We build robot cells that load round work such as rings and hubs into lathes.
For the robot's wrist we need a three-finger pneumatic parallel gripper.

1. Volume: 600 a year.
2. It grips from outside or inside and centres the work. Each finger travels 16 mm nominal; centring repeats within ±0.02 mm.
3. At 0.5 MPa each finger closes with 1,270 N and opens with 1,320 N, measured 50 mm above the finger seat. The work weighs up to 13 kg.
4. Air is 0.1 to 0.6 MPa, dry and without oil. Hoses arrive from the side and end in R 3/8 taper fittings.
5. Duty is 30 full cycles a minute, indoors and dry.
6. Mass is 7.2 kg at most, without fingers and sensors.
7. Height is 135 mm at most from mounting face to finger seat. Width, leads aside, is 190 mm at most closed and 220 mm open.
8. Our wrist adapters have a 130 mm spigot, 5 mm high, three bolts on a 148 mm circle, and a 10 mm dowel on that circle midway between two bolts. Some take M10 bolts from the front, others M12 bolts from behind.
9. Our fingers fit a 22 h9 tongue, a 10 H9 cross key slot 6 mm deep, and two M10 bolts 31 mm apart. The key slot lies 56 mm from the axis when closed.
10. The robot's controller needs separate "open" and "closed" signals, at 24 V DC on NPN inputs.
11. Piston seals must be changeable with the fingers left on.
12. The maker is a normal automation-equipment firm: sheet metal, welding, machining and grinding in house, with suppliers for castings, forgings, extrusions, mouldings, heat treatment, plating and standard pneumatic parts.

## Design

Heights (Z) run from the mounting face. Angles run from one jaw.

**What the grip asks of the air**

1. **Work per stroke.** Opening is the larger job: 3 × 1,320 N × 16 mm = 63 J. Sliding wedges and a finger load 50 mm up lose much of the input, so I plan on half getting through. That asks for 127 J, or 253 cm³ of swept volume at 0.5 MPa.

2. **Bore 125 mm, stroke 21 mm.** A 125 mm piston sweeps 253 cm³ in 20.7 mm. A 100 mm piston needs about 32 mm. That stroke counts twice in the height, once in the cylinder and once above it, and would bring the gripper to about 144 mm against the 135 allowed. The bolts on the 148 mm circle leave no room for the next larger standard bore.

3. **Load cases.** At 0.6 MPa the piston pushes up with 7,363 N and, less its 25 mm rod, down with 7,069 N. A finger then sees 1,270 × 1.2 = 1,524 N gripping from outside and 1,320 × 1.2 = 1,584 N gripping from inside.

**One wedge that pushes and pulls**

4. **One piston for three jaws.** Three radial cylinders would each need at least a 58 mm bore (1,320 N / 0.5 MPa), and a linkage besides to make them centre. One central piston moves all the jaws together.

5. **T-shaped wings in sloped grooves.** A plain cone only pushes outward. Return springs giving 1,270 N of closing force would use up almost all the opening force. So the cam has three T-shaped wings, each hooked into a jaw. They rise 21 mm for 16 mm of jaw travel, 37.3° to the axis.

6. **Force margin.** Without friction a jaw would get 6,136 × 21 / 48 = 2,685 N opening and 5,890 × 21 / 48 = 2,577 N closing. The targets need 49% of either. With friction of 0.15 I estimate 1,350 to 1,400 N, still to be tested.

7. **Hook proportions.** The wing is 21.6 mm wide on a 9 mm web. The jaw's lips stand 13.4 mm apart, so each wing has 4.1 mm of bearing per side. About 7 mm of height stays engaged at both ends of travel. Without friction the pull is 2,356 / sin 37.3° = 3.9 kN on 72 mm², or 54 MPa. The web's roots have a 2 mm radius and the jaw's groove has fully round ends, because both corners are bent at every stroke. I estimate peaks of about 410 MPa in the cam and 425 MPa in the jaw, still to be tested. One finger taking the whole pull would treble both, past the steel's yield; the hook must be strengthened for that.

8. **Steel.** Jaws and cam are 42CrMo4 bought at about 30 HRC and cut to size, so no quench distorts the hook. The jaws are nitrided and the cam is hard chromed 0.02 mm thick.

**Guides that carry a finger 50 mm up**

9. **Jaw slots.** Each jaw has a flange 40 mm wide and 17.95 mm high. Closed, the finger's moment about the hook is by its rating 1,584 N × 84.5 mm = 134 N·m. The flange takes it as two forces of about 3.5 kN on strips beside the neck. With the cam's axial force added, the loaded half averages about 10 MPa. The 21.95 mm neck guides sideways; the flange's edges stay 0.5 mm clear.

10. **Rod and piston.** The cam's shank is the piston rod. It runs in the 13 mm wall between cylinder and cam pocket, and the piston's rim is the second guide. If one finger alone takes the pull, I estimate 21 MPa on the rod's lands.

**A body inside the bolt circle**

11. **Aluminium.** The body weighs about 3.4 kg in 6061-T6. In steel it would be 3.4 × 7.85 / 2.7 = 9.9 kg, above the whole allowance.

12. **Extruded switch grooves.** Four grooves with undercut lips run the full length, so an extrusion die can form them. Their floors leave 3.9 mm to the cap's seat, which is under pressure above its O-ring: 0.6 × 64.5 / 3.9 = 10 MPa of hoop stress.

13. **Air.** Both ports are on the side. Parallel Rp 3/8 threads accept the taper fittings. The lower drilling opens into a 128 mm relief below the seal's lowest position; the upper one becomes a channel in the roof. The piston's seal crosses neither in service.

14. **Closing the cylinder.** A cap held by a DIN 472 ring needs no screws among the mounting bolts. The cap's seal area gives 0.6 MPa × π/4 × 129² = 7.8 kN, about 10 MPa on the groove's edge. Ring and cap lie above the adapter's spigot.

15. **End stops.** The piston's hub stops on cap and wall: 42.5 mm between them less 21.5 mm of piston leaves 21 mm. The cam stays 0.5 mm clear at both ends.

**Signals and bought parts**

16. **Switches.** A magnet ring on the piston works two solid-state switches, one set for each end. They need no hole into the cylinder. Their three-core leads run up the grooves and leave sideways near Z 86, between the jaws.

17. **Bought.** These are nitrile seals, magnet, M14 × 25 piston bolt, retaining ring, M4 plate screws, switches with their set screws, and the check valve with its fittings, named below. Tightened to 67.7 N·m, the bolt clamps with about 24 kN (67.7 / (0.2 × 0.014)), against a 7.1 kN pull.

**Making, at 600 a year**

- Body: sawn from the extrusion, turned from both ends, milled, hard anodised, bores polished. Fits are cut 0.04 mm wide for the coat.
- Jaws: milled from flat bar, with the groove's round ends drilled first. The guide faces are ground, and the jaws go out for nitriding.
- Cam: turned, then milled to a star. The shank has a run-out for the grinding wheel.
- Piston and cap: turned 6061-T6. The piston is hard anodised, the cap anodised.
- Centre plate: laser cut from 1.5 mm stainless 304, then countersunk.

**Assembly**

1. Grease the body and fold the rod seal into its groove.
2. Slide in the jaws and leave them 27 to 33 mm out from closed.
3. Lower the cam until its feet rest on the jaws' lips. Push each jaw in to its wing, then press the cam down; it draws the jaws shut.
4. Screw down the centre plate.
5. Fit seal, magnet and O-ring to the piston, push it on to the shank and tighten the bolt.
6. Insert the cap and spring in the ring.
7. Slide in the switches, set them and lock their screws.
8. Cycle at 0.1 and 0.6 MPa and check for leaks.
9. Pack the check valve, its two tees with vent cocks and the two tubes with the gripper.

For service, with no work in the fingers and the air supply shut off, both vent cocks are opened to empty both sides of the piston. Then the gripper comes off the wrist, the ring comes out and an M6 screw draws the cap. With its bolt undone, the piston then comes off from below.

**Check against the brief**

1. 600 a year: met by processes without casting or moulding tools of our own for the metal parts; the extrusion needs a die.
2. Travel: met as a nominal 16 mm; play in the wedge takes about 0.06 mm at reversal. Both grip directions: met. Repeatability: not shown. The shank's 0.065 mm of play lets the cam sit 0.03 mm off centre, more than the 0.02 mm allowed; that fit must be made closer, then tested.
3. Forces: to be tested. Worn grease, at a friction of 0.2, would bring them below the rating, so jaws and cam must be greased again before that, at an interval that the life test has to give. Payload: 1,270 N is about ten times the weight of 13 kg; it depends on the same test. At a friction of 0.1 three fingers carry 381 N, but at 0.1 MPa only 76 N, under the weight of 128 N; the buyer must name the least lifting pressure and the robot's acceleration.
4. Air: fittings met. Oil-free air leaves the seals their grease alone, whose life is to be tested. At 0.1 MPa the piston has 1,178 N at least; smooth motion is to be tested, and so is whether the check valve named below opens at that pressure.
5. Duty: rate met; at 60 mm/s two strokes take 0.7 s of the 2 s cycle. Life is to be tested.
6. Mass: met, 6.46 kg; the check valve rides on the robot's arm.
7. Size: met without air fittings. Height is 122 mm; width over the flange corners is 169 mm closed and 200 mm open, against 190 and 220 mm. The fittings stand out further; whether they count as leads is to be asked.
8. Adapter: met, with both bolt types: the pilot is 130 H9, 6 mm deep, and bolts and dowel share the 148 mm circle.
9. Fingers: met, but the 21.95 mm neck lies at the lower edge of 22 h9 and must not be cut under size.
10. Signals: met for two NPN outputs at 24 V. That the switches sense the magnet reliably through the wall is to be tested.
11. Seal change: met for the piston's seal. The rod seal needs the cam out, up between the fingers; the buyer must say whether they leave its 98 mm free.
12. Shop: met; suppliers do the extrusion, nitriding and coatings.

There is no lock or spring, so without a valve to hold the air, a lost supply would release the work, and up to 13 kg could fall on someone. Each gripper therefore comes with a double pilot-operated check valve for the two air lines, and no work may be lifted without it. Neither it nor its tees, cocks and tubes are in the model yet. The valve is fastened to the robot's arm where the hoses reach the wrist, and takes their R 3/8 fittings. Each of its outlets carries a tee with a hand-opened vent cock, because air trapped on either side of the piston can throw the cap out at service. From each tee a tube with R 3/8 push-in fittings runs to the gripper's port. A tube torn there still releases the work, so both are kept as short as the wrist's movement allows. That danger stays open: the valve must move on to the gripper's ports, or the buyer must confirm that nobody gets under the work. The cell's 5/2 valve must have two coils, so that it stays where it is when power fails or the stop circuit acts; one that springs back would send air through the check valve and drive the jaws off the work. How long the check valve keeps the grip must be tested.

Trade-offs I accept:
- There is no dust cover over the slots.
- Only 1.4 mm of wall separates the lower port from the cap's seat, and 1 mm the M12 threads from the ring groove.
- Neither the wing's root radii nor the groove's round ends may be left out.

design.py (build123d, millimetres) builds the pieces and their assembly, and ends with product, the parts list, where each made piece names the folder of its shop programs. Its other words: bodies: what moves as one, the first standing still; joins: how the copies of a body hold; joints: a tree, each at 0 in the pose drawn; stops: copies that meet at the end of a range; loops: pins that close a linkage; cables: drawn only; order: each copy with the way it comes from, and how far; show: about six seconds of the product at work; along: threaded on before the wire is fixed; yearly: how many are made in a year; spec: the ratings, loads, sizes and flows of such a product; aside: pushed off its place meanwhile; drives: what moves each axis; tools: tool points with their payload.

FILE: design.py
"""Three-jaw pneumatic parallel gripper, 125 mm bore, drawn with its jaws closed."""

from math import atan2, cos, degrees, hypot, pi, radians, sin, sqrt, tan

from build123d import *


# Motion
JAW_STROKE = 16
PISTON_STROKE = 21
WEDGE_ANGLE = degrees(atan2(JAW_STROKE, PISTON_STROKE))  # to the axis
JAW_ANGLES = (0, 120, 240)
PLAY = 0.05  # comes off jaws, wings and shank
CHROME = 0.02  # a side on the cam, which is cut so much smaller
BURR, EDGE, LEAD_IN = 0.3, 0.5, 1  # broken edges and lead-ins
COAT = 0.04  # the body's fits are cut so much wider, and hard anodising takes 0.025 back

# Body
BODY_D, BODY_H = 166, 114
TOP_D, BEVEL_H = 147, 6
RECESS_D, RECESS_DEPTH = 82 + COAT, 1.5  # 82 H8
RECESS_Z = BODY_H - RECESS_DEPTH
BORE_D, ROOF_Z = 125, 60
PILOT_D, PILOT_DEPTH = 130 + COAT, 6  # 130 H9 pilot for the wrist adapter
RING_GROOVE_D, RING_GROOVE_W = 134, 4.15  # DIN 472, 130 x 4
SEAT_D, SHOULDER_Z = 129 + COAT, 16.5  # the cap's seat, which ends in a stop at 45 degrees
ENTRY_D, ENTRY_Z, BORE_Z = 128, 24, 27  # the piston seal passes the opening port unsqueezed, then a ramp leads it into the bore
SEAL_RAMP, RAMP_ANGLE = 2, 20  # lead-in for seals
ROD_D = 25
ROD_BORE_D = ROD_D + COAT  # guides the chromed shank on two lands; the piston's rim is the second guide
ROD_GROOVE_D, ROD_GROOVE_W, ROD_GROOVE_Z, ROD_SEAL_H = 32, 4.5, 65, 4  # U-ring 25 x 32 x 4
POCKET_D, POCKET_Z = 50, 73  # cam pocket
LOBE_END, LOBE_CORNER = 57, 8.5  # room for the cam's wings

# T-slots
SLOT_Z, SLOT_W, SLOT_H = 84, 41, 18
NECK_W, RELIEF_DEPTH = 22, 1
GUIDE_W, GUIDE_ROOF_Z = NECK_W + COAT, SLOT_Z + SLOT_H + COAT
LIP_CHAMFER = 0.4  # clears the root of the jaw's neck

# Mounting holes: M10 bolts from the jaw side, or M12 bolts from the base
MOUNT_CIRCLE, MOUNT_ANGLE = 148, 60
MOUNT_POCKET_W, MOUNT_POCKET_Z, MOUNT_HOLE_D = 17.5, 79, 11
MOUNT_THREAD, MOUNT_THREAD_DEPTH, MOUNT_CORE_D, MOUNT_STEP_Z = 12, 24, 10.2, 30
DOWEL_D, DOWEL_DEPTH, DOWEL_ANGLE = 10 + COAT, 8, 120  # 10 H9

# Switch grooves, in pairs about two of the mounting holes
SPREAD = 20  # of grooves and ports, to each side of a mounting hole
GROOVE_ANGLES = [MOUNT_ANGLE + jaw + side * SPREAD for jaw in JAW_ANGLES[:2] for side in (-1, 1)]
GROOVE_FLOOR_R, GROOVE_LIP_R, GROOVE_LAND_R = 68.4, 72.6, 76.4
GROOVE_W, GROOVE_NECK_W, GROOVE_LAND_W = 6.5, 5.5, 12

# Air ports, 3/8 pipe thread to ISO 7-1, about the third mounting hole
PORT_THREAD, PORT_PITCH = 16.66, 1.337
PORT_SPOT_D, PORT_SPOT_CORNER, PORT_FACE_R = 23, 1, 81.5
PORT_THREAD_DEPTH, PORT_CORE_D, PORT_DEPTH = 13.5, 15, 15.6  # 11.5 of full thread (ISO 7-1 asks 11.4) and a bottoming tap's lead
PASSAGE_D, PASSAGE_END_R = 5, 55  # the closing port's drilling runs on as a channel in the cylinder's roof
SHUT_PORT = (MOUNT_ANGLE + JAW_ANGLES[2] - SPREAD, 61)  # angle, height
OPEN_PORT = (MOUNT_ANGLE + JAW_ANGLES[2] + SPREAD, 21)

# Jaw; its finger seat is the 22 h9 neck, the 10 H9 key slot and two M10 threads
JAW_R = 56  # to the key slot, closed
JAW_L, JAW_H, FLANGE_W, JAW_EDGE = 52, 38, 40, 0.4
KEY_W, KEY_DEPTH = 10.02, 6  # the middle of 10 H9
FINGER_THREAD, FINGER_PITCH, FINGER_CSK_D = 10, 31, 11.4
FINGER_THREAD_DEPTH, FINGER_CORE_D, FINGER_CORE_DEPTH = 20, 8.5, 23
NOSE_R, NOSE_Z = 23, 112  # the neck's nose runs under the centre plate
TIP_R, TIP_LEAD = 13, 2  # the flange runs on inward and carries the hook's lips

# Wedge hook; depths count inward from a wing's outer face
WING_R = 38  # of the outer face at the cam's top
WING_W, WING_T, WEB_W, LIP_T = 21.6, 6, 9, 8  # the slots' necks clock the wings
WING_OFF = PLAY / 2 + CHROME  # off a wing's outer face and off its back
HOOK_GAP = 0.4  # on each side of the wing, and behind the lips
WING_ROOT, ROOT_GAP = 2, 0.2  # the radius in the web's four roots, and how far the lips stay from it
HOOK_W = WING_W + 2 * HOOK_GAP  # of the groove's flat floor; its two ends are fully round
THROAT_W = WEB_W + 2 * (WING_ROOT + ROOT_GAP)  # between the lips
LOADING_OUT = 30  # the jaws stand so far out, give or take 3, when the cam is put in
FOOT_LEAD, FLUTE_D, FLUTE_DEPTH = 1, 10, 0.6  # a flute across each wing's foot is its lead-in on to the lips

# Piston
PISTON_Z, PISTON_H, PISTON_D = 17.5, 21.5, 124.8
PISTON_HUB_D, DISC_FROM, DISC_TO = 50, 1.5, 20
SEAL_GROOVE_D, SEAL_GROOVE_FROM, SEAL_GROOVE_W = 110, 10, 5  # Z-ring 125 x 110
SEAL_H, SEAL_W, SEAL_FOLD = 8.5, 4.4, 1.2  # free section
MAGNET_D, MAGNET_BORE, MAGNET_FROM, MAGNET_W = 123, 115, 3, 4
MAGNET_LIP_D = 116.5  # the magnet ring is stretched over this lip
BOLT_D, BOLT_L, BOLT_HEAD_D, BOLT_HEAD_H, BOLT_KEY = 14, 25, 21, 14, 12  # ISO 4762
BOLT_HOLE_D, BOLT_POCKET_D, BOLT_POCKET_DEPTH = 15, 23, 14.5
SOCKET_DEPTH = 2  # centres the shank
BOLT_RING_BORE, BOLT_RING_CORD, BOLT_RING_SEAT_D, BOLT_RING_SEAT_DEPTH = 15, 1.5, 18, 1.15

# Cam
CAM_Z = PISTON_Z + PISTON_H - SOCKET_DEPTH
CAM_TOP_Z = NOSE_Z - PISTON_STROKE
CAM_H = CAM_TOP_Z - CAM_Z
CAM_D, CAM_HEAD_H, CAM_HUB_D, CAM_FILLET = 98, 17.5, 42, 8.5
CAM_LEAD = 0.8  # leads hub and wings into pocket, necks and grooves
SHANK_D, SHANK_L = ROD_D - PLAY - 2 * CHROME, CAM_H - CAM_HEAD_H
HEEL_R = WING_R + CAM_HEAD_H * tan(radians(WEDGE_ANGLE)) - (WING_T - WING_OFF) / cos(radians(WEDGE_ANGLE))  # a wing's back meets its foot
FLUTE_R = HEEL_R + FOOT_LEAD - sqrt(FLUTE_DEPTH * (FLUTE_D - FLUTE_DEPTH))
UNDERCUT_D, UNDERCUT_W = 24.2, 2  # run-out for the grinding wheel
CAM_THREAD_DEPTH, CAM_CORE_D, CAM_CORE_DEPTH = 24, 12, 28

# Base cap and retaining ring
RING_T, RING_BACK_W, RING_END_W, RING_LUG_W, RING_HOLE_D, RING_GAP = 4, 10.2, 5.5, 11, 4, 24
CAP_Z = PILOT_DEPTH + RING_T
CAP_FLOAT = 0.2  # under the shoulder, so that the ring always finds its groove
CAP_D, CAP_RIM_H = 128.9, SHOULDER_Z - CAP_FLOAT - CAP_Z
CAP_BOSS_D, CAP_BOSS_H = 104, 3.5
CAP_RING_BORE, CAP_RING_CORD, CAP_GROOVE_D, CAP_GROOVE_W, CAP_GROOVE_AT = 124, 2.5, 125, 3.2, 3.8
PULLER_THREAD, PULLER_THREAD_DEPTH, PULLER_CORE_D, PULLER_CORE_DEPTH = 6, 7.5, 5, 9  # a blind M6 draws the cap out for service

# Centre plate
PLATE_D, PLATE_T = 81.7, 1.5
NOTCH_W, NOTCH_R, NOTCH_CORNER = 23, 28.5, 0.8
SCREW_CIRCLE, SCREW_D, SCREW_L, SCREW_HEAD_D = 62, 4, 10, 8
PLATE_CSK_D = 8.8
PLATE_HOLE_D, BODY_CSK_D = 6.7, 6.8
SCREW_THREAD_DEPTH, SCREW_CORE_D, SCREW_CORE_DEPTH = 10.5, 3.3, 12.5  # 9.5 of full thread and the tap's lead
SCREW_RIM = 0.2
SCREW_Z = BODY_H - (PLATE_CSK_D - SCREW_HEAD_D) / 2 + SCREW_RIM

# Position switches
SWITCH_L, SWITCH_W, SWITCH_T, SWITCH_RIDGE_W, SWITCH_H = 29, 6.2, 4, 5, 5
SET_SCREW_D, SET_SCREW_L, SET_SCREW_AT = 2.5, 4, 3
SENSE_AT = 12.5  # from the tip to the sensing point
SWITCH_Z = PISTON_Z + MAGNET_FROM + MAGNET_W / 2 - SENSE_AT
SWITCHES = ((GROOVE_ANGLES[2], SWITCH_Z + PISTON_STROKE), (GROOVE_ANGLES[1], SWITCH_Z))  # set to the magnet: jaws open, jaws closed

LEAD_D, LEAD_BEND, LEAD_EXIT_Z, CORE_D = 3.4, 11, 86, 1
LEAD_ROUTES = ([(-101, 42, 80), (-116, 50, 70), (-127, 60, 43), (-132, 61, 18), (-122, 66, 5), (-111, 93, 2), (-95, 106, 3), (-81, 96, 9),
                (-92, 79, 15), (-118, 79, 13), (-136, 65, 8), (-156, 31, 7), (-162, 4, 3), (-157, -41, 3)],
               [(12, 104, 76), (0, 118, 44), (-25, 127, 9), (-60, 123, 3), (-93, 115, 2), (-113, 98, 5), (-129, 76, 4), (-141, 52, 2),
                (-148, 26, 3), (-166, -4, 9), (-180, -38, 2)])
HANKS = ((-143, -84, 7), (-166, -83, 9))  # x, y and turn of each band
HANK_STRANDS = ((-5.4, 4), (5.4, 4), (-1.8, 4), (1.8, 4), (-3.6, 7.1), (3.6, 7.1), (0, 7.1))  # across and height, in the band
HANK_LOOPS = (((58, 5, 2, 0), (58, 4, 4, -10), (56, 3, 9, -40), (48, -3, 9, -10), (62, -4, 15, -15), (58, -2, 14, -5)),  # reach, fan, height and roll
              ((50, 0, 5, 10), (58, 1, 4, -10), (62, 0, 5, -15), (48, -4, 9, -10), (66, -4, 11, -5), (60, -3, 15, -5)))
HANK_TAIL, TAIL_Z, STRIPPED_L, BAND_D = 45, 14, 18, 2

FROM_FLOOR = (Align.CENTER, Align.CENTER, Align.MIN)
FROM_TOP = (Align.CENTER, Align.CENTER, Align.MAX)
RAMP = SEAL_RAMP * tan(radians(RAMP_ANGLE))


def polar(r, angle, z=0):
    return (r * cos(radians(angle)), r * sin(radians(angle)), z)


def turned(section):
    """A solid of revolution about Z from its half section (r, z)."""
    with BuildPart() as part:
        with BuildSketch(Plane.XZ):
            with BuildLine():
                Polyline(*section, close=True)
            make_face()
        revolve(axis=Axis.Z)
    return part.part


def wedge_plane(r, z, angle=0):
    """Square to the wedge's slope through (r, z): x runs across the hook, y inward from the wing's outer face."""
    return Plane(origin=polar(r, angle, z), x_dir=polar(1, angle + 90), z_dir=polar(-JAW_STROKE, angle, PISTON_STROKE))


def groove_outline():
    """One side of a switch groove (r, across), from its floor out to the body's skin."""
    lean = GROOVE_LAND_R - GROOVE_LAND_W / 2
    mouth = (sqrt(BODY_D**2 / 2 - lean**2) - lean) / 2
    return [(GROOVE_FLOOR_R, GROOVE_W / 2), (GROOVE_LIP_R, GROOVE_W / 2), (GROOVE_LIP_R, GROOVE_NECK_W / 2),
            (GROOVE_LAND_R, GROOVE_NECK_W / 2), (GROOVE_LAND_R, GROOVE_LAND_W / 2), (lean + mouth, mouth)]


def body_bore():
    """The body's turned inside (r, z), from the base to the top of the rod bore."""
    pilot, seat, entry, bore, rod = PILOT_D / 2, SEAT_D / 2, ENTRY_D / 2, BORE_D / 2, ROD_BORE_D / 2
    ring = PILOT_DEPTH + RING_GROOVE_W
    return [(pilot + RAMP, 0), (pilot, SEAL_RAMP), (pilot, ring), (seat, ring + SEAL_RAMP), (seat, SHOULDER_Z), (entry, SHOULDER_Z + seat - entry),
            (entry, ENTRY_Z), (bore, BORE_Z), (bore, ROOF_Z), (rod + BURR, ROOF_Z), (rod, ROOF_Z + BURR), (rod, POCKET_Z)]


def body_pocket():
    """The plate recess and cam pocket (r, z), from the top face down to the rod bore."""
    pocket, rod = POCKET_D / 2, ROD_BORE_D / 2
    return [(RECESS_D / 2 + BURR, BODY_H), (RECESS_D / 2, BODY_H - BURR), (RECESS_D / 2, RECESS_Z), (pocket + EDGE, RECESS_Z),
            (pocket, RECESS_Z - EDGE), (pocket, POCKET_Z), (rod + EDGE, POCKET_Z), (rod, POCKET_Z - EDGE)]


def make_body():
    """Origin in the middle of the mounting face; a jaw slot runs along +X."""
    with BuildPart() as spot_face:
        Cylinder(PORT_SPOT_D / 2, PORT_DEPTH, align=FROM_FLOOR)
        fillet(spot_face.edges().sort_by(Axis.Z)[0], PORT_SPOT_CORNER)
    with BuildPart() as body:
        # Turned shape: bevel, plate recess, cam pocket, rod bore, cylinder and cap seat
        with BuildSketch(Plane.XZ):
            with BuildLine():
                Polyline(*body_bore()[:-1], *body_pocket()[::-1], (TOP_D / 2, BODY_H), (BODY_D / 2, BODY_H - BEVEL_H),
                         (BODY_D / 2, EDGE), (BODY_D / 2 - EDGE, 0), close=True)
            make_face()
        revolve(axis=Axis.Z)
        # Grooves for the retaining ring and the rod seal
        with Locations((0, 0, PILOT_DEPTH)):
            Cylinder(RING_GROOVE_D / 2, RING_GROOVE_W, align=FROM_FLOOR, mode=Mode.SUBTRACT)
        with Locations((0, 0, ROD_GROOVE_Z)):
            Cylinder(ROD_GROOVE_D / 2, ROD_GROOVE_W, align=FROM_FLOOR, mode=Mode.SUBTRACT)
        # Switch grooves with flared mouths
        side = groove_outline()
        side.append((side[-1][0] + 2, side[-1][1] + 2))
        with BuildSketch():
            with Locations(*[Rot(0, 0, angle) for angle in GROOVE_ANGLES]):
                Polygon(*[(r, -across) for r, across in side], *side[::-1], align=None)
        extrude(amount=BODY_H, mode=Mode.SUBTRACT)
        # T-slots with their floor relief, and the lobes for the cam's wings
        neck, wide, roof = GUIDE_W / 2, SLOT_W / 2, GUIDE_ROOF_Z
        side = [(neck, SLOT_Z - RELIEF_DEPTH), (neck, SLOT_Z), (wide, SLOT_Z), (wide, roof), (neck + LIP_CHAMFER, roof), (neck, roof + LIP_CHAMFER), (neck, BODY_H)]
        for angle in JAW_ANGLES:
            with BuildSketch(Plane(origin=(0, 0, 0), x_dir=polar(1, angle + 90), z_dir=polar(1, angle))):
                Polygon(*side, *[(-across, z) for across, z in side[::-1]], align=None)
            extrude(amount=BODY_D, mode=Mode.SUBTRACT)
        with BuildSketch(Plane.XY.offset(POCKET_Z)):
            with PolarLocations(LOBE_END / 2, 3):
                RectangleRounded(LOBE_END, GUIDE_W, LOBE_CORNER)
        extrude(amount=SLOT_Z - POCKET_Z, mode=Mode.SUBTRACT)
        # Mounting pockets and holes, dowel hole
        with BuildSketch(Plane.XY.offset(MOUNT_POCKET_Z)):
            with PolarLocations(MOUNT_CIRCLE / 2 + MOUNT_POCKET_W / 2, 3, MOUNT_ANGLE):
                SlotCenterToCenter(MOUNT_POCKET_W, MOUNT_POCKET_W)
        extrude(amount=BODY_H, mode=Mode.SUBTRACT)
        sills = body.edges().filter_by_position(Axis.Z, MOUNT_POCKET_Z - BURR, MOUNT_POCKET_Z + BURR).filter_by(GeomType.CIRCLE)
        chamfer(sills.filter_by(lambda edge: edge.radius > MOUNT_CIRCLE / 2), BURR)
        with Locations(Plane.XY.offset(MOUNT_POCKET_Z)):
            with PolarLocations(MOUNT_CIRCLE / 2, 3, MOUNT_ANGLE):
                CounterSinkHole(MOUNT_HOLE_D / 2, MOUNT_HOLE_D / 2 + BURR, MOUNT_POCKET_Z - MOUNT_STEP_Z, 90)
                Hole(MOUNT_CORE_D / 2)
        with Locations(*[Pos(polar(MOUNT_CIRCLE / 2, MOUNT_ANGLE + angle)) * Rot(180, 0, 0) for angle in JAW_ANGLES]):
            CounterSinkHole(MOUNT_THREAD / 2, MOUNT_THREAD / 2 + EDGE, MOUNT_THREAD_DEPTH, 90)
        with Locations(Pos(polar(MOUNT_CIRCLE / 2, DOWEL_ANGLE)) * Rot(180, 0, 0)):
            CounterSinkHole(DOWEL_D / 2, DOWEL_D / 2 + EDGE, DOWEL_DEPTH, 90)
        # Threads for the centre plate
        with Locations(Plane.XY.offset(RECESS_Z)):
            with PolarLocations(SCREW_CIRCLE / 2, 3, MOUNT_ANGLE):
                CounterSinkHole(SCREW_D / 2, BODY_CSK_D / 2, SCREW_THREAD_DEPTH, 90)
                Hole(SCREW_CORE_D / 2, SCREW_CORE_DEPTH)
        # Air ports: spot face, thread, and drilling into the cylinder
        with Locations(*[Plane(origin=polar(PORT_FACE_R, angle, z), z_dir=polar(1, angle)) for angle, z in (SHUT_PORT, OPEN_PORT)]):
            add(spot_face.part, mode=Mode.SUBTRACT)
            CounterSinkHole(PORT_THREAD / 2, PORT_THREAD / 2 + EDGE, PORT_THREAD_DEPTH, 90)
            Hole(PORT_CORE_D / 2, PORT_DEPTH)
            Hole(PASSAGE_D / 2, PORT_FACE_R - PASSAGE_END_R)
    return body.part


def make_jaw():
    """Origin on the slot's floor under the key slot; +X is outward."""
    tip, nose, end = TIP_R - JAW_R, NOSE_R - JAW_R, JAW_L / 2
    neck, flange, pad = NECK_W - PLAY, SLOT_H - PLAY, (JAW_L - KEY_W) / 2
    with BuildPart() as jaw:
        # Flange, with lead-ins at its inner corners
        with BuildSketch(Plane.XY.offset(PLAY / 2)) as plan:
            with Locations(((tip + end) / 2, 0)):
                Rectangle(end - tip, FLANGE_W)
            chamfer(plan.vertices().group_by(Axis.X)[0], TIP_LEAD)
            chamfer(plan.vertices().group_by(Axis.X)[-1], JAW_EDGE)
        extrude(amount=flange)
        chamfer(jaw.edges().filter_by(Axis.X), JAW_EDGE)
        # Neck and nose
        with BuildSketch(Plane.XY.offset(PLAY / 2 + flange)) as plan:
            Rectangle(JAW_L, neck)
            chamfer(plan.vertices(), JAW_EDGE)
        extrude(amount=JAW_H - KEY_DEPTH - PLAY / 2 - flange)
        with Locations((nose / 2, 0, SLOT_H / 2)):
            Box(-nose, neck, NOSE_Z - SLOT_Z - SLOT_H / 2, align=FROM_FLOOR)
        # Two pads with the key slot between them, and their threads
        with BuildSketch(Plane.XY.offset(JAW_H - KEY_DEPTH)) as plan:
            with GridLocations(KEY_W + pad, 0, 2, 1):
                Rectangle(pad, neck)
            chamfer(plan.vertices(), JAW_EDGE)
        extrude(amount=KEY_DEPTH)
        chamfer(jaw.edges().group_by(Axis.Z)[-1], JAW_EDGE)
        with Locations((0, 0, JAW_H)):
            with GridLocations(FINGER_PITCH, 0, 2, 1):
                CounterSinkHole(FINGER_THREAD / 2, FINGER_CSK_D / 2, FINGER_THREAD_DEPTH, 90)
                Hole(FINGER_CORE_D / 2, FINGER_CORE_DEPTH)
        # Sloped face and round-ended T-groove for the cam's wing; the lips lie in the flange, and only the groove's floor runs on up the nose
        down = (Align.CENTER, Align.MIN)
        with BuildSketch(wedge_plane(WING_R - JAW_R, CAM_TOP_Z - SLOT_Z)):
            with Locations((0, WING_T / 2)):
                SlotCenterToCenter(HOOK_W, WING_T)
            Rectangle(THROAT_W, WING_T + LIP_T, align=down)
            with Locations((0, WING_T + LIP_T)):
                Rectangle(SLOT_W, JAW_H, align=down)
        extrude(amount=JAW_H, both=True, mode=Mode.SUBTRACT)
    return jaw.part


def cam_shank():
    """The cam's turned outside (r, z), from the shank's end up to the head's rim."""
    shank = SHANK_D / 2
    return [(shank - BURR, 0), (shank, BURR / tan(radians(RAMP_ANGLE))), (shank, SHANK_L - UNDERCUT_W), (UNDERCUT_D / 2, SHANK_L - UNDERCUT_W),
            (UNDERCUT_D / 2, SHANK_L), (CAM_D / 2 - EDGE, SHANK_L), (CAM_D / 2, SHANK_L + EDGE), (CAM_D / 2, CAM_H)]


def make_cam():
    """Origin at the shank's end; a wing points along +X."""
    blank = turned([(0, 0), *cam_shank(), (0, CAM_H)])
    with BuildPart() as cam:
        # Hub with three arms and a lead-in round their underside, out of a turned blank
        with BuildSketch(Plane.XY.offset(SHANK_L)) as star:
            Circle(CAM_HUB_D / 2)
            with PolarLocations(CAM_D / 2, 3):
                Rectangle(CAM_D, WING_W)
            fillet(star.vertices().filter_by(lambda v: hypot(v.X, v.Y) < CAM_HUB_D), CAM_FILLET)
        extrude(amount=CAM_HEAD_H)
        chamfer(cam.edges().group_by(Axis.Z)[0], CAM_LEAD)
        Cylinder(ROD_D / 2 + LEAD_IN, SHANK_L, align=FROM_FLOOR)
        add(blank, mode=Mode.INTERSECT)
        # A shallow flute across each foot leads the wing's back on to the jaw's lips
        with Locations(*[Plane(origin=polar(FLUTE_R, angle, SHANK_L + FLUTE_DEPTH - FLUTE_D / 2), z_dir=polar(1, angle + 90)) for angle in JAW_ANGLES]):
            Cylinder(FLUTE_D / 2, 2 * WING_W, mode=Mode.SUBTRACT)
        # Each arm ends in a sloped wing on a web with rounded roots
        with BuildSketch(*[wedge_plane(WING_R, CAM_H, angle) for angle in JAW_ANGLES]) as waste:
            with Locations((0, WING_T + LIP_T + HOOK_GAP)):
                Rectangle(CAM_HUB_D, CAM_HUB_D, align=(Align.CENTER, Align.MAX))
            with Locations((0, WING_OFF)):
                Rectangle(WING_W + 2, WING_T - 2 * WING_OFF, align=(Align.CENTER, Align.MIN), mode=Mode.SUBTRACT)
            with Locations((0, WING_T / 2)):
                Rectangle(WEB_W, CAM_HUB_D, align=(Align.CENTER, Align.MIN), mode=Mode.SUBTRACT)
            fillet(waste.vertices().filter_by(lambda v: abs(v.X) < THROAT_W / 2), WING_ROOT)
        extrude(amount=2 * CAM_HEAD_H, both=True, mode=Mode.SUBTRACT)
        # Thread for the piston bolt
        with Locations(Rot(180, 0, 0)):
            CounterSinkHole(BOLT_D / 2, BOLT_D / 2 + EDGE, CAM_THREAD_DEPTH, 90)
            Hole(CAM_CORE_D / 2, CAM_CORE_DEPTH)
    return cam.part


def piston_inside():
    """The piston's turned inside (r, z): the shank's socket and O-ring seat from the top, the bolt's pocket from below."""
    floor = PISTON_H - SOCKET_DEPTH
    socket = [(ROD_D / 2 + BURR, PISTON_H), (ROD_D / 2, PISTON_H - BURR), (ROD_D / 2, floor), (BOLT_RING_SEAT_D / 2, floor),
              (BOLT_RING_SEAT_D / 2, floor - BOLT_RING_SEAT_DEPTH), (BOLT_HOLE_D / 2, floor - BOLT_RING_SEAT_DEPTH)]
    pocket = [(BOLT_POCKET_D / 2 + EDGE, 0), (BOLT_POCKET_D / 2, EDGE), (BOLT_POCKET_D / 2, BOLT_POCKET_DEPTH), (BOLT_HOLE_D / 2, BOLT_POCKET_DEPTH)]
    return socket, pocket


def piston_outside():
    """The piston's turned outside (r, z), from each hub face out to the rim."""
    hub, rim, lip, shoulder = PISTON_HUB_D / 2, PISTON_D / 2, MAGNET_LIP_D / 2, MAGNET_FROM + MAGNET_W
    upper = [(hub, PISTON_H), (hub + PISTON_H - DISC_TO, DISC_TO), (rim - EDGE, DISC_TO), (rim, DISC_TO - EDGE)]
    lower = [(hub, 0), (hub + DISC_FROM, DISC_FROM), (lip - LEAD_IN, DISC_FROM), (lip, DISC_FROM + LEAD_IN),
             (lip, shoulder), (rim - EDGE, shoulder), (rim, shoulder + EDGE)]
    return upper, lower


def make_piston():
    """Origin on the hub's lower stop face."""
    (upper, lower), (socket, pocket), rim = piston_outside(), piston_inside(), PISTON_D / 2
    with BuildPart() as piston:
        with BuildSketch(Plane.XZ):
            with BuildLine():
                Polyline(*lower, *upper[::-1], *socket, *pocket[::-1], close=True)
            make_face()
            # Grooves for the seal and the magnet
            with Locations((SEAL_GROOVE_D / 2, SEAL_GROOVE_FROM)):
                Rectangle(rim, SEAL_GROOVE_W, align=Align.MIN, mode=Mode.SUBTRACT)
            with Locations((MAGNET_BORE / 2, MAGNET_FROM)):
                Rectangle(rim, MAGNET_W, align=Align.MIN, mode=Mode.SUBTRACT)
        revolve(axis=Axis.Z)
    return piston.part


def cap_outside():
    """The cap's turned outside (r, z), from boss and top out to the rim."""
    boss, rim, top = CAP_BOSS_D / 2, CAP_D / 2, PISTON_Z - CAP_Z
    lower = [(boss - EDGE, -CAP_BOSS_H), (boss, EDGE - CAP_BOSS_H), (boss, 0), (rim - BURR, 0), (rim, BURR)]
    upper = [(rim - top + CAP_RIM_H, top), (rim, CAP_RIM_H)]
    return lower, upper


def make_base_cap():
    """Origin at the face that bears on the retaining ring."""
    (lower, upper), rim = cap_outside(), CAP_D / 2
    with BuildPart() as cap:
        with BuildSketch(Plane.XZ):
            with BuildLine():
                Polyline((0, lower[0][1]), *lower, *upper[::-1], (0, upper[0][1]), close=True)
            make_face()
            # O-ring groove
            with Locations((CAP_GROOVE_D / 2, CAP_GROOVE_AT)):
                Rectangle(rim, CAP_GROOVE_W, align=(Align.MIN, Align.CENTER), mode=Mode.SUBTRACT)
        revolve(axis=Axis.Z)
        # Thread for a puller
        with Locations(Pos(0, 0, -CAP_BOSS_H) * Rot(180, 0, 0)):
            CounterSinkHole(PULLER_THREAD / 2, PULLER_THREAD / 2 + BURR, PULLER_THREAD_DEPTH, 90)
            Hole(PULLER_CORE_D / 2, PULLER_CORE_DEPTH)
    return cap.part


def make_centre_plate():
    """Origin in the middle of its underside."""
    with BuildPart() as plate:
        with BuildSketch():
            Circle(PLATE_D / 2)
            with PolarLocations(NOTCH_R + NOTCH_W / 2, 3):
                RectangleRounded(NOTCH_W, NOTCH_W, NOTCH_CORNER, mode=Mode.SUBTRACT)
        extrude(amount=PLATE_T)
        with Locations((0, 0, PLATE_T)):
            with PolarLocations(SCREW_CIRCLE / 2, 3, MOUNT_ANGLE):
                CounterSinkHole(PLATE_HOLE_D / 2, PLATE_CSK_D / 2, counter_sink_angle=90)
    return plate.part


# Bought parts

def make_plate_screw():
    """Countersunk screw with a cross recess, JIS B 1111; origin on top of the head."""
    head, shank = SCREW_HEAD_D / 2, SCREW_D / 2
    with BuildPart() as screw:
        add(turned([(0, 0), (head, 0), (head, -SCREW_RIM), (shank, shank - head - SCREW_RIM), (shank, 0.4 - SCREW_L), (shank - 0.4, -SCREW_L), (0, -SCREW_L)]))
        with BuildSketch(Plane.XZ, Plane.YZ):
            Polygon((-2.2, 0), (-0.7, -2.2), (0.7, -2.2), (2.2, 0), align=None)
        extrude(amount=0.45, both=True, mode=Mode.SUBTRACT)
        Cone(0.5, 1.4, 2.2, align=FROM_TOP, mode=Mode.SUBTRACT)
    return screw.part


def make_piston_bolt():
    head, shank = BOLT_HEAD_D / 2, BOLT_D / 2
    with BuildPart() as bolt:
        add(turned([(0, -BOLT_L), (shank - 0.6, -BOLT_L), (shank, 0.6 - BOLT_L), (shank, 0), (head, 0), (head, BOLT_HEAD_H - 1.3), (head - 1.3, BOLT_HEAD_H), (0, BOLT_HEAD_H)]))
        with BuildSketch(Plane.XY.offset(BOLT_HEAD_H)):
            RegularPolygon(BOLT_KEY / 2, 6, major_radius=False)
        extrude(amount=-7.7, mode=Mode.SUBTRACT)
    return bolt.part


def make_retaining_ring():
    """DIN 472 ring as it sits in its groove, with its gap toward +X."""
    outer, lug = RING_GROOVE_D / 2, RING_GROOVE_D / 2 - RING_LUG_W / 2
    lug_angle = degrees(atan2(RING_GAP / 2 + RING_LUG_W / 2, lug))
    with BuildPart() as ring:
        with BuildSketch():
            Circle(outer)
            with Locations(((RING_BACK_W - RING_END_W) / 2, 0)):
                Circle(outer - (RING_BACK_W + RING_END_W) / 2, mode=Mode.SUBTRACT)
            with Locations(polar(lug, lug_angle), polar(lug, -lug_angle)):
                Circle(RING_LUG_W / 2 - 0.2)
                Circle(RING_HOLE_D / 2, mode=Mode.SUBTRACT)
            with Locations((outer, 0)):
                Rectangle(outer, RING_GAP + 1, mode=Mode.SUBTRACT)
        extrude(amount=RING_T)
    return ring.part


def make_o_ring(bore, cord):
    with BuildPart() as ring:
        Torus((bore + cord) / 2, cord / 2)
    return ring.part


def make_piston_seal():
    """Double-acting Z-ring at its free size; origin in its middle plane."""
    with BuildPart() as seal:
        with BuildSketch(Plane.XZ):
            with Locations(((SEAL_GROOVE_D + BORE_D) / 4, 0)):
                SlotOverall(SEAL_H, SEAL_W)
                with Locations((SEAL_FOLD, SEAL_W / 2), (-SEAL_FOLD, -SEAL_W / 2)):
                    Circle(SEAL_FOLD, mode=Mode.SUBTRACT)
        revolve(axis=Axis.Z)
    return seal.part


def make_rod_seal():
    """U-ring at its free size; origin on its back, the lips point to -Z."""
    inner, outer, high = ROD_D / 2, ROD_GROOVE_D / 2, ROD_SEAL_H
    with BuildPart() as seal:
        add(turned([(inner + 0.1, 0), (inner - 0.35, 0.7 - high), (inner + 0.2, -high), (inner + 1, -high), (inner + 1.5, -1.6),
                    (outer - 1.5, -1.6), (outer - 1, -high), (outer - 0.2, -high), (outer + 0.35, 0.7 - high), (outer - 0.1, 0)]))
    return seal.part


def make_magnet():
    """A closed ring of rubber-bonded ferrite; origin on its underside."""
    with BuildPart() as magnet:
        with BuildSketch():
            Circle(MAGNET_D / 2)
            Circle(MAGNET_BORE / 2, mode=Mode.SUBTRACT)
        extrude(amount=MAGNET_W)
    return magnet.part


def make_switch():
    """Origin at its tip, on the shoulders that bear on the groove's lips; +X is outward, the lead leaves along +Z."""
    with BuildPart() as switch:
        with BuildSketch():
            Rectangle(SWITCH_T, SWITCH_W, align=(Align.MAX, Align.CENTER))
            Rectangle(SWITCH_H - SWITCH_T, SWITCH_RIDGE_W, align=(Align.MIN, Align.CENTER))
        extrude(amount=SWITCH_L)
        chamfer(switch.edges().group_by(Axis.Z)[0], BURR)
        with Locations(Plane.YZ.offset(SWITCH_H - SWITCH_T)):
            with Locations((0, SET_SCREW_AT)):
                Hole(SET_SCREW_D / 2)
            with Locations((0, SWITCH_L - 8)):
                Box(1.6, 2.5, 0.6, mode=Mode.SUBTRACT)  # indicator window
    return switch.part


def make_set_screw():
    with BuildPart() as screw:
        add(turned([(0, 0), (SET_SCREW_D / 2, 0), (SET_SCREW_D / 2, 0.3 - SET_SCREW_L), (SET_SCREW_D / 2 - 0.3, -SET_SCREW_L), (0, -SET_SCREW_L)]))
        with BuildSketch():
            RegularPolygon(0.65, 6, major_radius=False)
        extrude(amount=-1.55, mode=Mode.SUBTRACT)
    return screw.part


# Leads

def cord(nodes, d, finish):
    """A lead, core or band through these nodes, each a point and a direction."""
    return {"d": d, "finish": finish, "through": [["body", list(point), list(way)] for point, way in nodes]}


def lead_bend(centre, first, second, angle):
    """Nodes on a bend about its centre, from the first direction toward the second."""
    turns = [(cos(radians(a)), sin(radians(a))) for a in range(0, angle + 1, 30)]
    return [(centre + (first * c + second * s) * LEAD_BEND, second * c - first * s) for c, s in turns]


def switch_lead(switch, route, hank, loops):
    """Up the switch's groove, out along its route, and wound to a hank with a band round it; it ends in three cores."""
    (angle, z), (x, y, turn) = switch, hank
    up, across, along = Vector(0, 0, 1), Vector(polar(1, turn)), Vector(polar(1, turn + 90))
    place = lambda side, high, forward=0: Vector(x, y) + across * side + up * high + along * forward
    r = GROOVE_LIP_R - SWITCH_T + SWITCH_H / 2
    nodes = [(Vector(polar(r, angle, z + SWITCH_L)), up),
             *lead_bend(Vector(polar(r + LEAD_BEND, angle, LEAD_EXIT_Z - LEAD_BEND)), Vector(polar(-1, angle)), up, 90)]
    points = [nodes[-1][0], *map(Vector, route), place(*HANK_STRANDS[0])]
    nodes += [(b, ((b - a).normalized() + (c - b).normalized()).normalized()) for a, b, c in zip(points, points[1:], points[2:])]
    for n, (strand, (reach, fan, high, roll)) in enumerate(zip(HANK_STRANDS, loops)):
        way, rolled = 1 if n % 2 else -1, across * cos(radians(roll)) + up * sin(radians(roll))
        nodes += [(place(*strand), along * way), *lead_bend(place(fan, high, way * reach), rolled * way, along * way, 180)]
    nodes += [(place(*HANK_STRANDS[-1]), -along), (place(0, TAIL_Z, -HANK_TAIL), -along)]
    cores = [cord([(place(k * CORE_D, TAIL_Z, -HANK_TAIL), -along), (place(4 * k * CORE_D, TAIL_Z + 2, -HANK_TAIL - STRIPPED_L), -along)], CORE_D, colour)
             for k, colour in zip((-1, 0, 1), ("brown plastic", "black plastic", "blue plastic"))]
    band = []
    for a in range(-85, 276, 30):
        c, s = cos(radians(a)), sin(radians(a))
        outermost = max(HANK_STRANDS, key=lambda strand: strand[0] * c + strand[1] * s)
        band.append((place(*outermost) + (across * c + up * s) * (LEAD_D + BAND_D) / 2, up * c - across * s))
    return [cord(nodes, LEAD_D, "#c4c3b8 plastic"), *cores, cord(band, BAND_D, "#c98a30 rubber")]


if __name__ == "__main__":
    jaw, screw, switch, set_screw = make_jaw(), make_plate_screw(), make_switch(), make_set_screw()
    assembly = Compound(children=[
        make_body(),  # Body-1
        *[Rot(0, 0, angle) * Pos(JAW_R, 0, SLOT_Z) * jaw for angle in JAW_ANGLES],  # Jaw
        Pos(0, 0, CAM_Z) * make_cam(),  # Cam-1
        Pos(0, 0, PISTON_Z) * make_piston(),  # Piston-1
        Pos(0, 0, CAP_Z) * make_base_cap(),  # Base cap-1
        Pos(0, 0, RECESS_Z) * make_centre_plate(),  # Centre plate-1
        *[Pos(polar(SCREW_CIRCLE / 2, MOUNT_ANGLE + angle, SCREW_Z)) * screw for angle in JAW_ANGLES],  # Plate screw
        Pos(0, 0, PISTON_Z + BOLT_POCKET_DEPTH) * Rot(180, 0, 0) * make_piston_bolt(),  # Piston bolt-1
        Pos(0, 0, CAM_Z - BOLT_RING_SEAT_DEPTH / 2) * make_o_ring(BOLT_RING_BORE, BOLT_RING_CORD),  # Bolt O-ring-1
        Pos(0, 0, PISTON_Z + SEAL_GROOVE_FROM + SEAL_GROOVE_W / 2) * make_piston_seal(),  # Piston seal-1
        Pos(0, 0, PISTON_Z + MAGNET_FROM) * make_magnet(),  # Magnet-1
        Pos(0, 0, ROD_GROOVE_Z + ROD_GROOVE_W) * make_rod_seal(),  # Rod seal-1
        Pos(0, 0, CAP_Z + CAP_GROOVE_AT) * make_o_ring(CAP_RING_BORE, CAP_RING_CORD),  # Cap O-ring-1
        Pos(0, 0, PILOT_DEPTH) * make_retaining_ring(),  # Retaining ring-1
        *[Rot(0, 0, angle) * Pos(GROOVE_LIP_R, 0, z) * switch for angle, z in SWITCHES],  # Switch
        *[Rot(0, 0, angle) * Pos(GROOVE_FLOOR_R + SET_SCREW_L, 0, z + SET_SCREW_AT) * Rot(0, 90, 0) * set_screw for angle, z in SWITCHES],  # Switch screw
    ])

PISTON_AREA = pi * BORE_D**2 / 4
HOOK_Z = (SLOT_Z + CAM_TOP_Z) / 2
HOOK_R = WING_R + (CAM_TOP_Z - HOOK_Z) * tan(radians(WEDGE_ANGLE)) - WING_T / 2 / cos(radians(WEDGE_ANGLE))
UP, DOWN = [0, 0, 1], [0, 0, -1]

product = {
    "name": "Three-jaw pneumatic parallel gripper, 125 mm bore",
    "yearly": 600,
    "pieces": {
        "Body": {"folder": "body", "material": "aluminium 6061-T6", "finish": "#d3d5d0 anodised aluminium"},
        # Jaws and cam are cut to size from bar of 30 HRC and never quenched. The jaws go out to be nitrided 0.2 deep;
        "Jaw": {"folder": "jaw", "material": "alloy steel 42CrMo4", "finish": "#6f655e phosphated steel"},
        "Cam": {"folder": "cam", "material": "alloy steel 42CrMo4", "finish": "hard chrome"},
        "Piston": {"folder": "piston", "material": "aluminium 6061-T6", "finish": "hard anodised aluminium"},
        "Base cap": {"folder": "base_cap", "material": "aluminium 6061-T6", "finish": "anodised aluminium"},
        "Centre plate": {"folder": "centre_plate", "material": "stainless steel 304", "finish": "#8f949c stainless steel"},
        "Plate screw": {"bought": "countersunk cross-recess screw JIS B 1111 M4x10", "material": "steel", "finish": "zinc steel", "grams": 1,
                        "threads": [{"male": True, "d": SCREW_D, "pitch": 0.7, "from": [0, 0, -2.2], "to": [0, 0, -SCREW_L]}]},
        "Piston bolt": {"bought": "ISO4762 M14x25", "finish": "stainless steel"},
        "Bolt O-ring": {"bought": "ORING 15x1.5", "material": "rubber NBR"},
        "Cap O-ring": {"bought": "ORING 124x2.5", "material": "rubber NBR"},
        "Piston seal": {"bought": "double-acting pneumatic piston seal, Z-ring 125 x 110 x 4.4, NBR", "material": "rubber NBR", "finish": "black rubber", "grams": 13},
        "Rod seal": {"bought": "pneumatic rod lip seal, U-ring 25 x 32 x 4, NBR", "material": "rubber NBR", "finish": "black rubber", "grams": 1},
        "Magnet": {"bought": "rubber-bonded ferrite magnet ring, moulded closed, 123 x 115 x 4", "material": "rubber NBR", "finish": "#4a3b33 rubber", "grams": 22},
        "Retaining ring": {"bought": "internal circlip DIN 472 130x4", "material": "spring steel", "finish": "blackened steel", "grams": 92},
        "Switch": {"bought": "solid-state magnetic position sensor, 3-wire NPN, 4.5 to 28 V, 40 mA, with lead", "material": "PBT-GF30", "finish": "black plastic", "grams": 2,
                   "threads": [{"male": False, "d": SET_SCREW_D, "pitch": 0.45, "from": [SWITCH_H - SWITCH_T, 0, SET_SCREW_AT], "to": [-SWITCH_T, 0, SET_SCREW_AT]}]},
        "Switch screw": {"bought": "ISO4026 M2.5x4"},
    },
    "bodies": {
        "body": ["Body-1"],
        "piston": ["Piston-1", "Cam-1", "Piston bolt-1", "Bolt O-ring-1", "Piston seal-1", "Magnet-1"],
        **{f"jaw {n}": [f"Jaw-{n}"] for n in (1, 2, 3)},
    },
    # The retaining ring has no barb: pliers close it, and it springs into its groove
    "joins": [["Retaining ring-1", "Body-1", "snap"], ["Magnet-1", "Piston-1", "snap"]],
    "joints": [
        {"name": "piston", "type": "slide", "on": "body", "moves": "piston", "at": [0, 0, ROOF_Z], "axis": UP, "range": [0, PISTON_STROKE]},
        *[{"name": f"jaw {n}", "type": "slide", "on": "body", "moves": f"jaw {n}", "at": polar(JAW_R, a, SLOT_Z + SLOT_H / 2), "axis": polar(1, a),
           "range": [0, JAW_STROKE]} for n, a in enumerate(JAW_ANGLES, 1)],
    ],
    "stops": [{"joint": "piston", "at": 0, "between": ["Piston-1", "Base cap-1"]},
              {"joint": "piston", "at": PISTON_STROKE, "between": ["Piston-1", "Body-1"]}],
    # Each T-shaped wing slides on flat faces in its jaw's sloped groove
    "loops": [{"type": "slot", "between": [f"jaw {n}", "piston"], "at": polar(HOOK_R, a, HOOK_Z), "axis": polar(1, a + 90),
               "along": polar(-sin(radians(WEDGE_ANGLE)), a, cos(radians(WEDGE_ANGLE)))} for n, a in enumerate(JAW_ANGLES, 1)],
    # Push at 0.5 MPa rated and 0.6 MPa peak; the pull that shuts the jaws is 4% less
    "drives": [{"joint": "piston", "by": ["Body-1", "Piston-1"], "rated": round(0.5 * PISTON_AREA), "peak": round(0.6 * PISTON_AREA), "speed": 60}],
    "tools": [{"on": "Body-1", "at": [0, 0, SLOT_Z + JAW_H + 50], "payload_kg": 13}],
    # Supply: air at 0.1 to 0.6 MPa from the cell's 5/2 valve, to the two ports; the cell's stop circuit acts on that valve.
    # One electric rail: 24 V DC, 0.1 A, from the robot's controller. Each switch has a three-core lead: brown +24 V, blue 0 V,
    # black its NPN output (40 mA) to a digital input. Switch-1 reports "open", Switch-2 "closed".
    "cables": [c for lead in zip(SWITCHES, LEAD_ROUTES, HANKS, HANK_LOOPS) for c in switch_lead(*lead)],
    "order": [
        {"put": ["Body-1"]},
        # Seals and magnet ring are greased, and folded or stretched into their grooves
        {"put": ["Rod seal-1"], "from": DOWN, "travel": 80},
        *[{"put": [f"Jaw-{n}"], "from": polar(1, a), "travel": 75} for n, a in enumerate(JAW_ANGLES, 1)],
        # The cam is lowered, centred by the rod bore and clocked by the necks, until its feet rest on top of the jaws' lips.
        # Each jaw is pushed in until its slope stops on its wing. The wings then drop into the grooves, and draw the jaws shut as the cam is pressed down
        {"put": ["Cam-1"], "from": UP, "travel": 85, "aside": {f"Jaw-{n}": polar(LOADING_OUT, a) for n, a in enumerate(JAW_ANGLES, 1)}},
        {"put": ["Centre plate-1"], "from": UP, "travel": 15},
        {"put": ["Plate screw-1", "Plate screw-2", "Plate screw-3"], "from": UP, "travel": 20},  # 1.4 N m, thread locker
        {"group": "piston", "steps": [
            {"put": ["Piston-1"]},
            {"put": ["Piston seal-1"], "from": UP, "travel": 15},
            {"put": ["Magnet-1"], "from": DOWN, "travel": 10},
            {"put": ["Bolt O-ring-1"], "from": UP, "travel": 10}]},
        {"put": ["@piston"], "from": DOWN, "travel": 55},
        {"put": ["Piston bolt-1"], "from": DOWN, "travel": 70},  # 67.7 N m, thread locker
        {"group": "cap", "steps": [{"put": ["Base cap-1"]}, {"put": ["Cap O-ring-1"], "from": UP, "travel": 15}]},
        {"put": ["@cap"], "from": DOWN, "travel": 30},
        {"put": ["Retaining ring-1"], "from": DOWN, "travel": 15},
        {"put": ["Switch-1", "Switch-2"], "from": UP, "travel": 90},
        *[{"put": [f"Switch screw-{n}"], "from": polar(1, a), "travel": 20} for n, (a, z) in enumerate(SWITCHES, 1)],
    ],
    "show": [{"move": {"piston": share * PISTON_STROKE}, "seconds": 1} for share in (1, 0.5, 1, 0, 1, 0)],
    "spec": {
        "grams": 6460, "size": [BODY_D, BODY_D, SLOT_Z + JAW_H], "volts": 24,
        "mates": [["Body-1", "G3/8"], ["Body-1", "M12"], ["Body-1", f"PCD {MOUNT_CIRCLE}"], ["Jaw-1", "M10"]],
        # At 0.5 MPa each jaw opens with 1320 N and closes with 1270 N; the force of all three is listed at jaw 1
        "work": [{"drive": "piston", "by": "fluid", "out": "jaw 1", "travel": JAW_STROKE, "newtons": 3 * 1320, "rated": round(0.5 * PISTON_AREA)}],
        # The work's reaction to an outside grip at 0.6 MPa
        "loads": [{"in": "Body-1", "bar": 6},
                  *[{"on": f"Jaw-{n}", "newtons": 1524, "way": polar(1, a), "at": polar(JAW_R, a, SLOT_Z + JAW_H + 50)} for n, a in enumerate(JAW_ANGLES, 1)]],
        "flows": [{"of": "air", "bar": 6, "in": polar(PORT_FACE_R - 3, *OPEN_PORT), "out": [45, 0, PISTON_Z + DISC_FROM / 2]},
                  {"of": "air", "bar": 6, "in": polar(PORT_FACE_R - 3, *SHUT_PORT), "out": [45, 0, ROOF_Z - 1]}],
    },
}
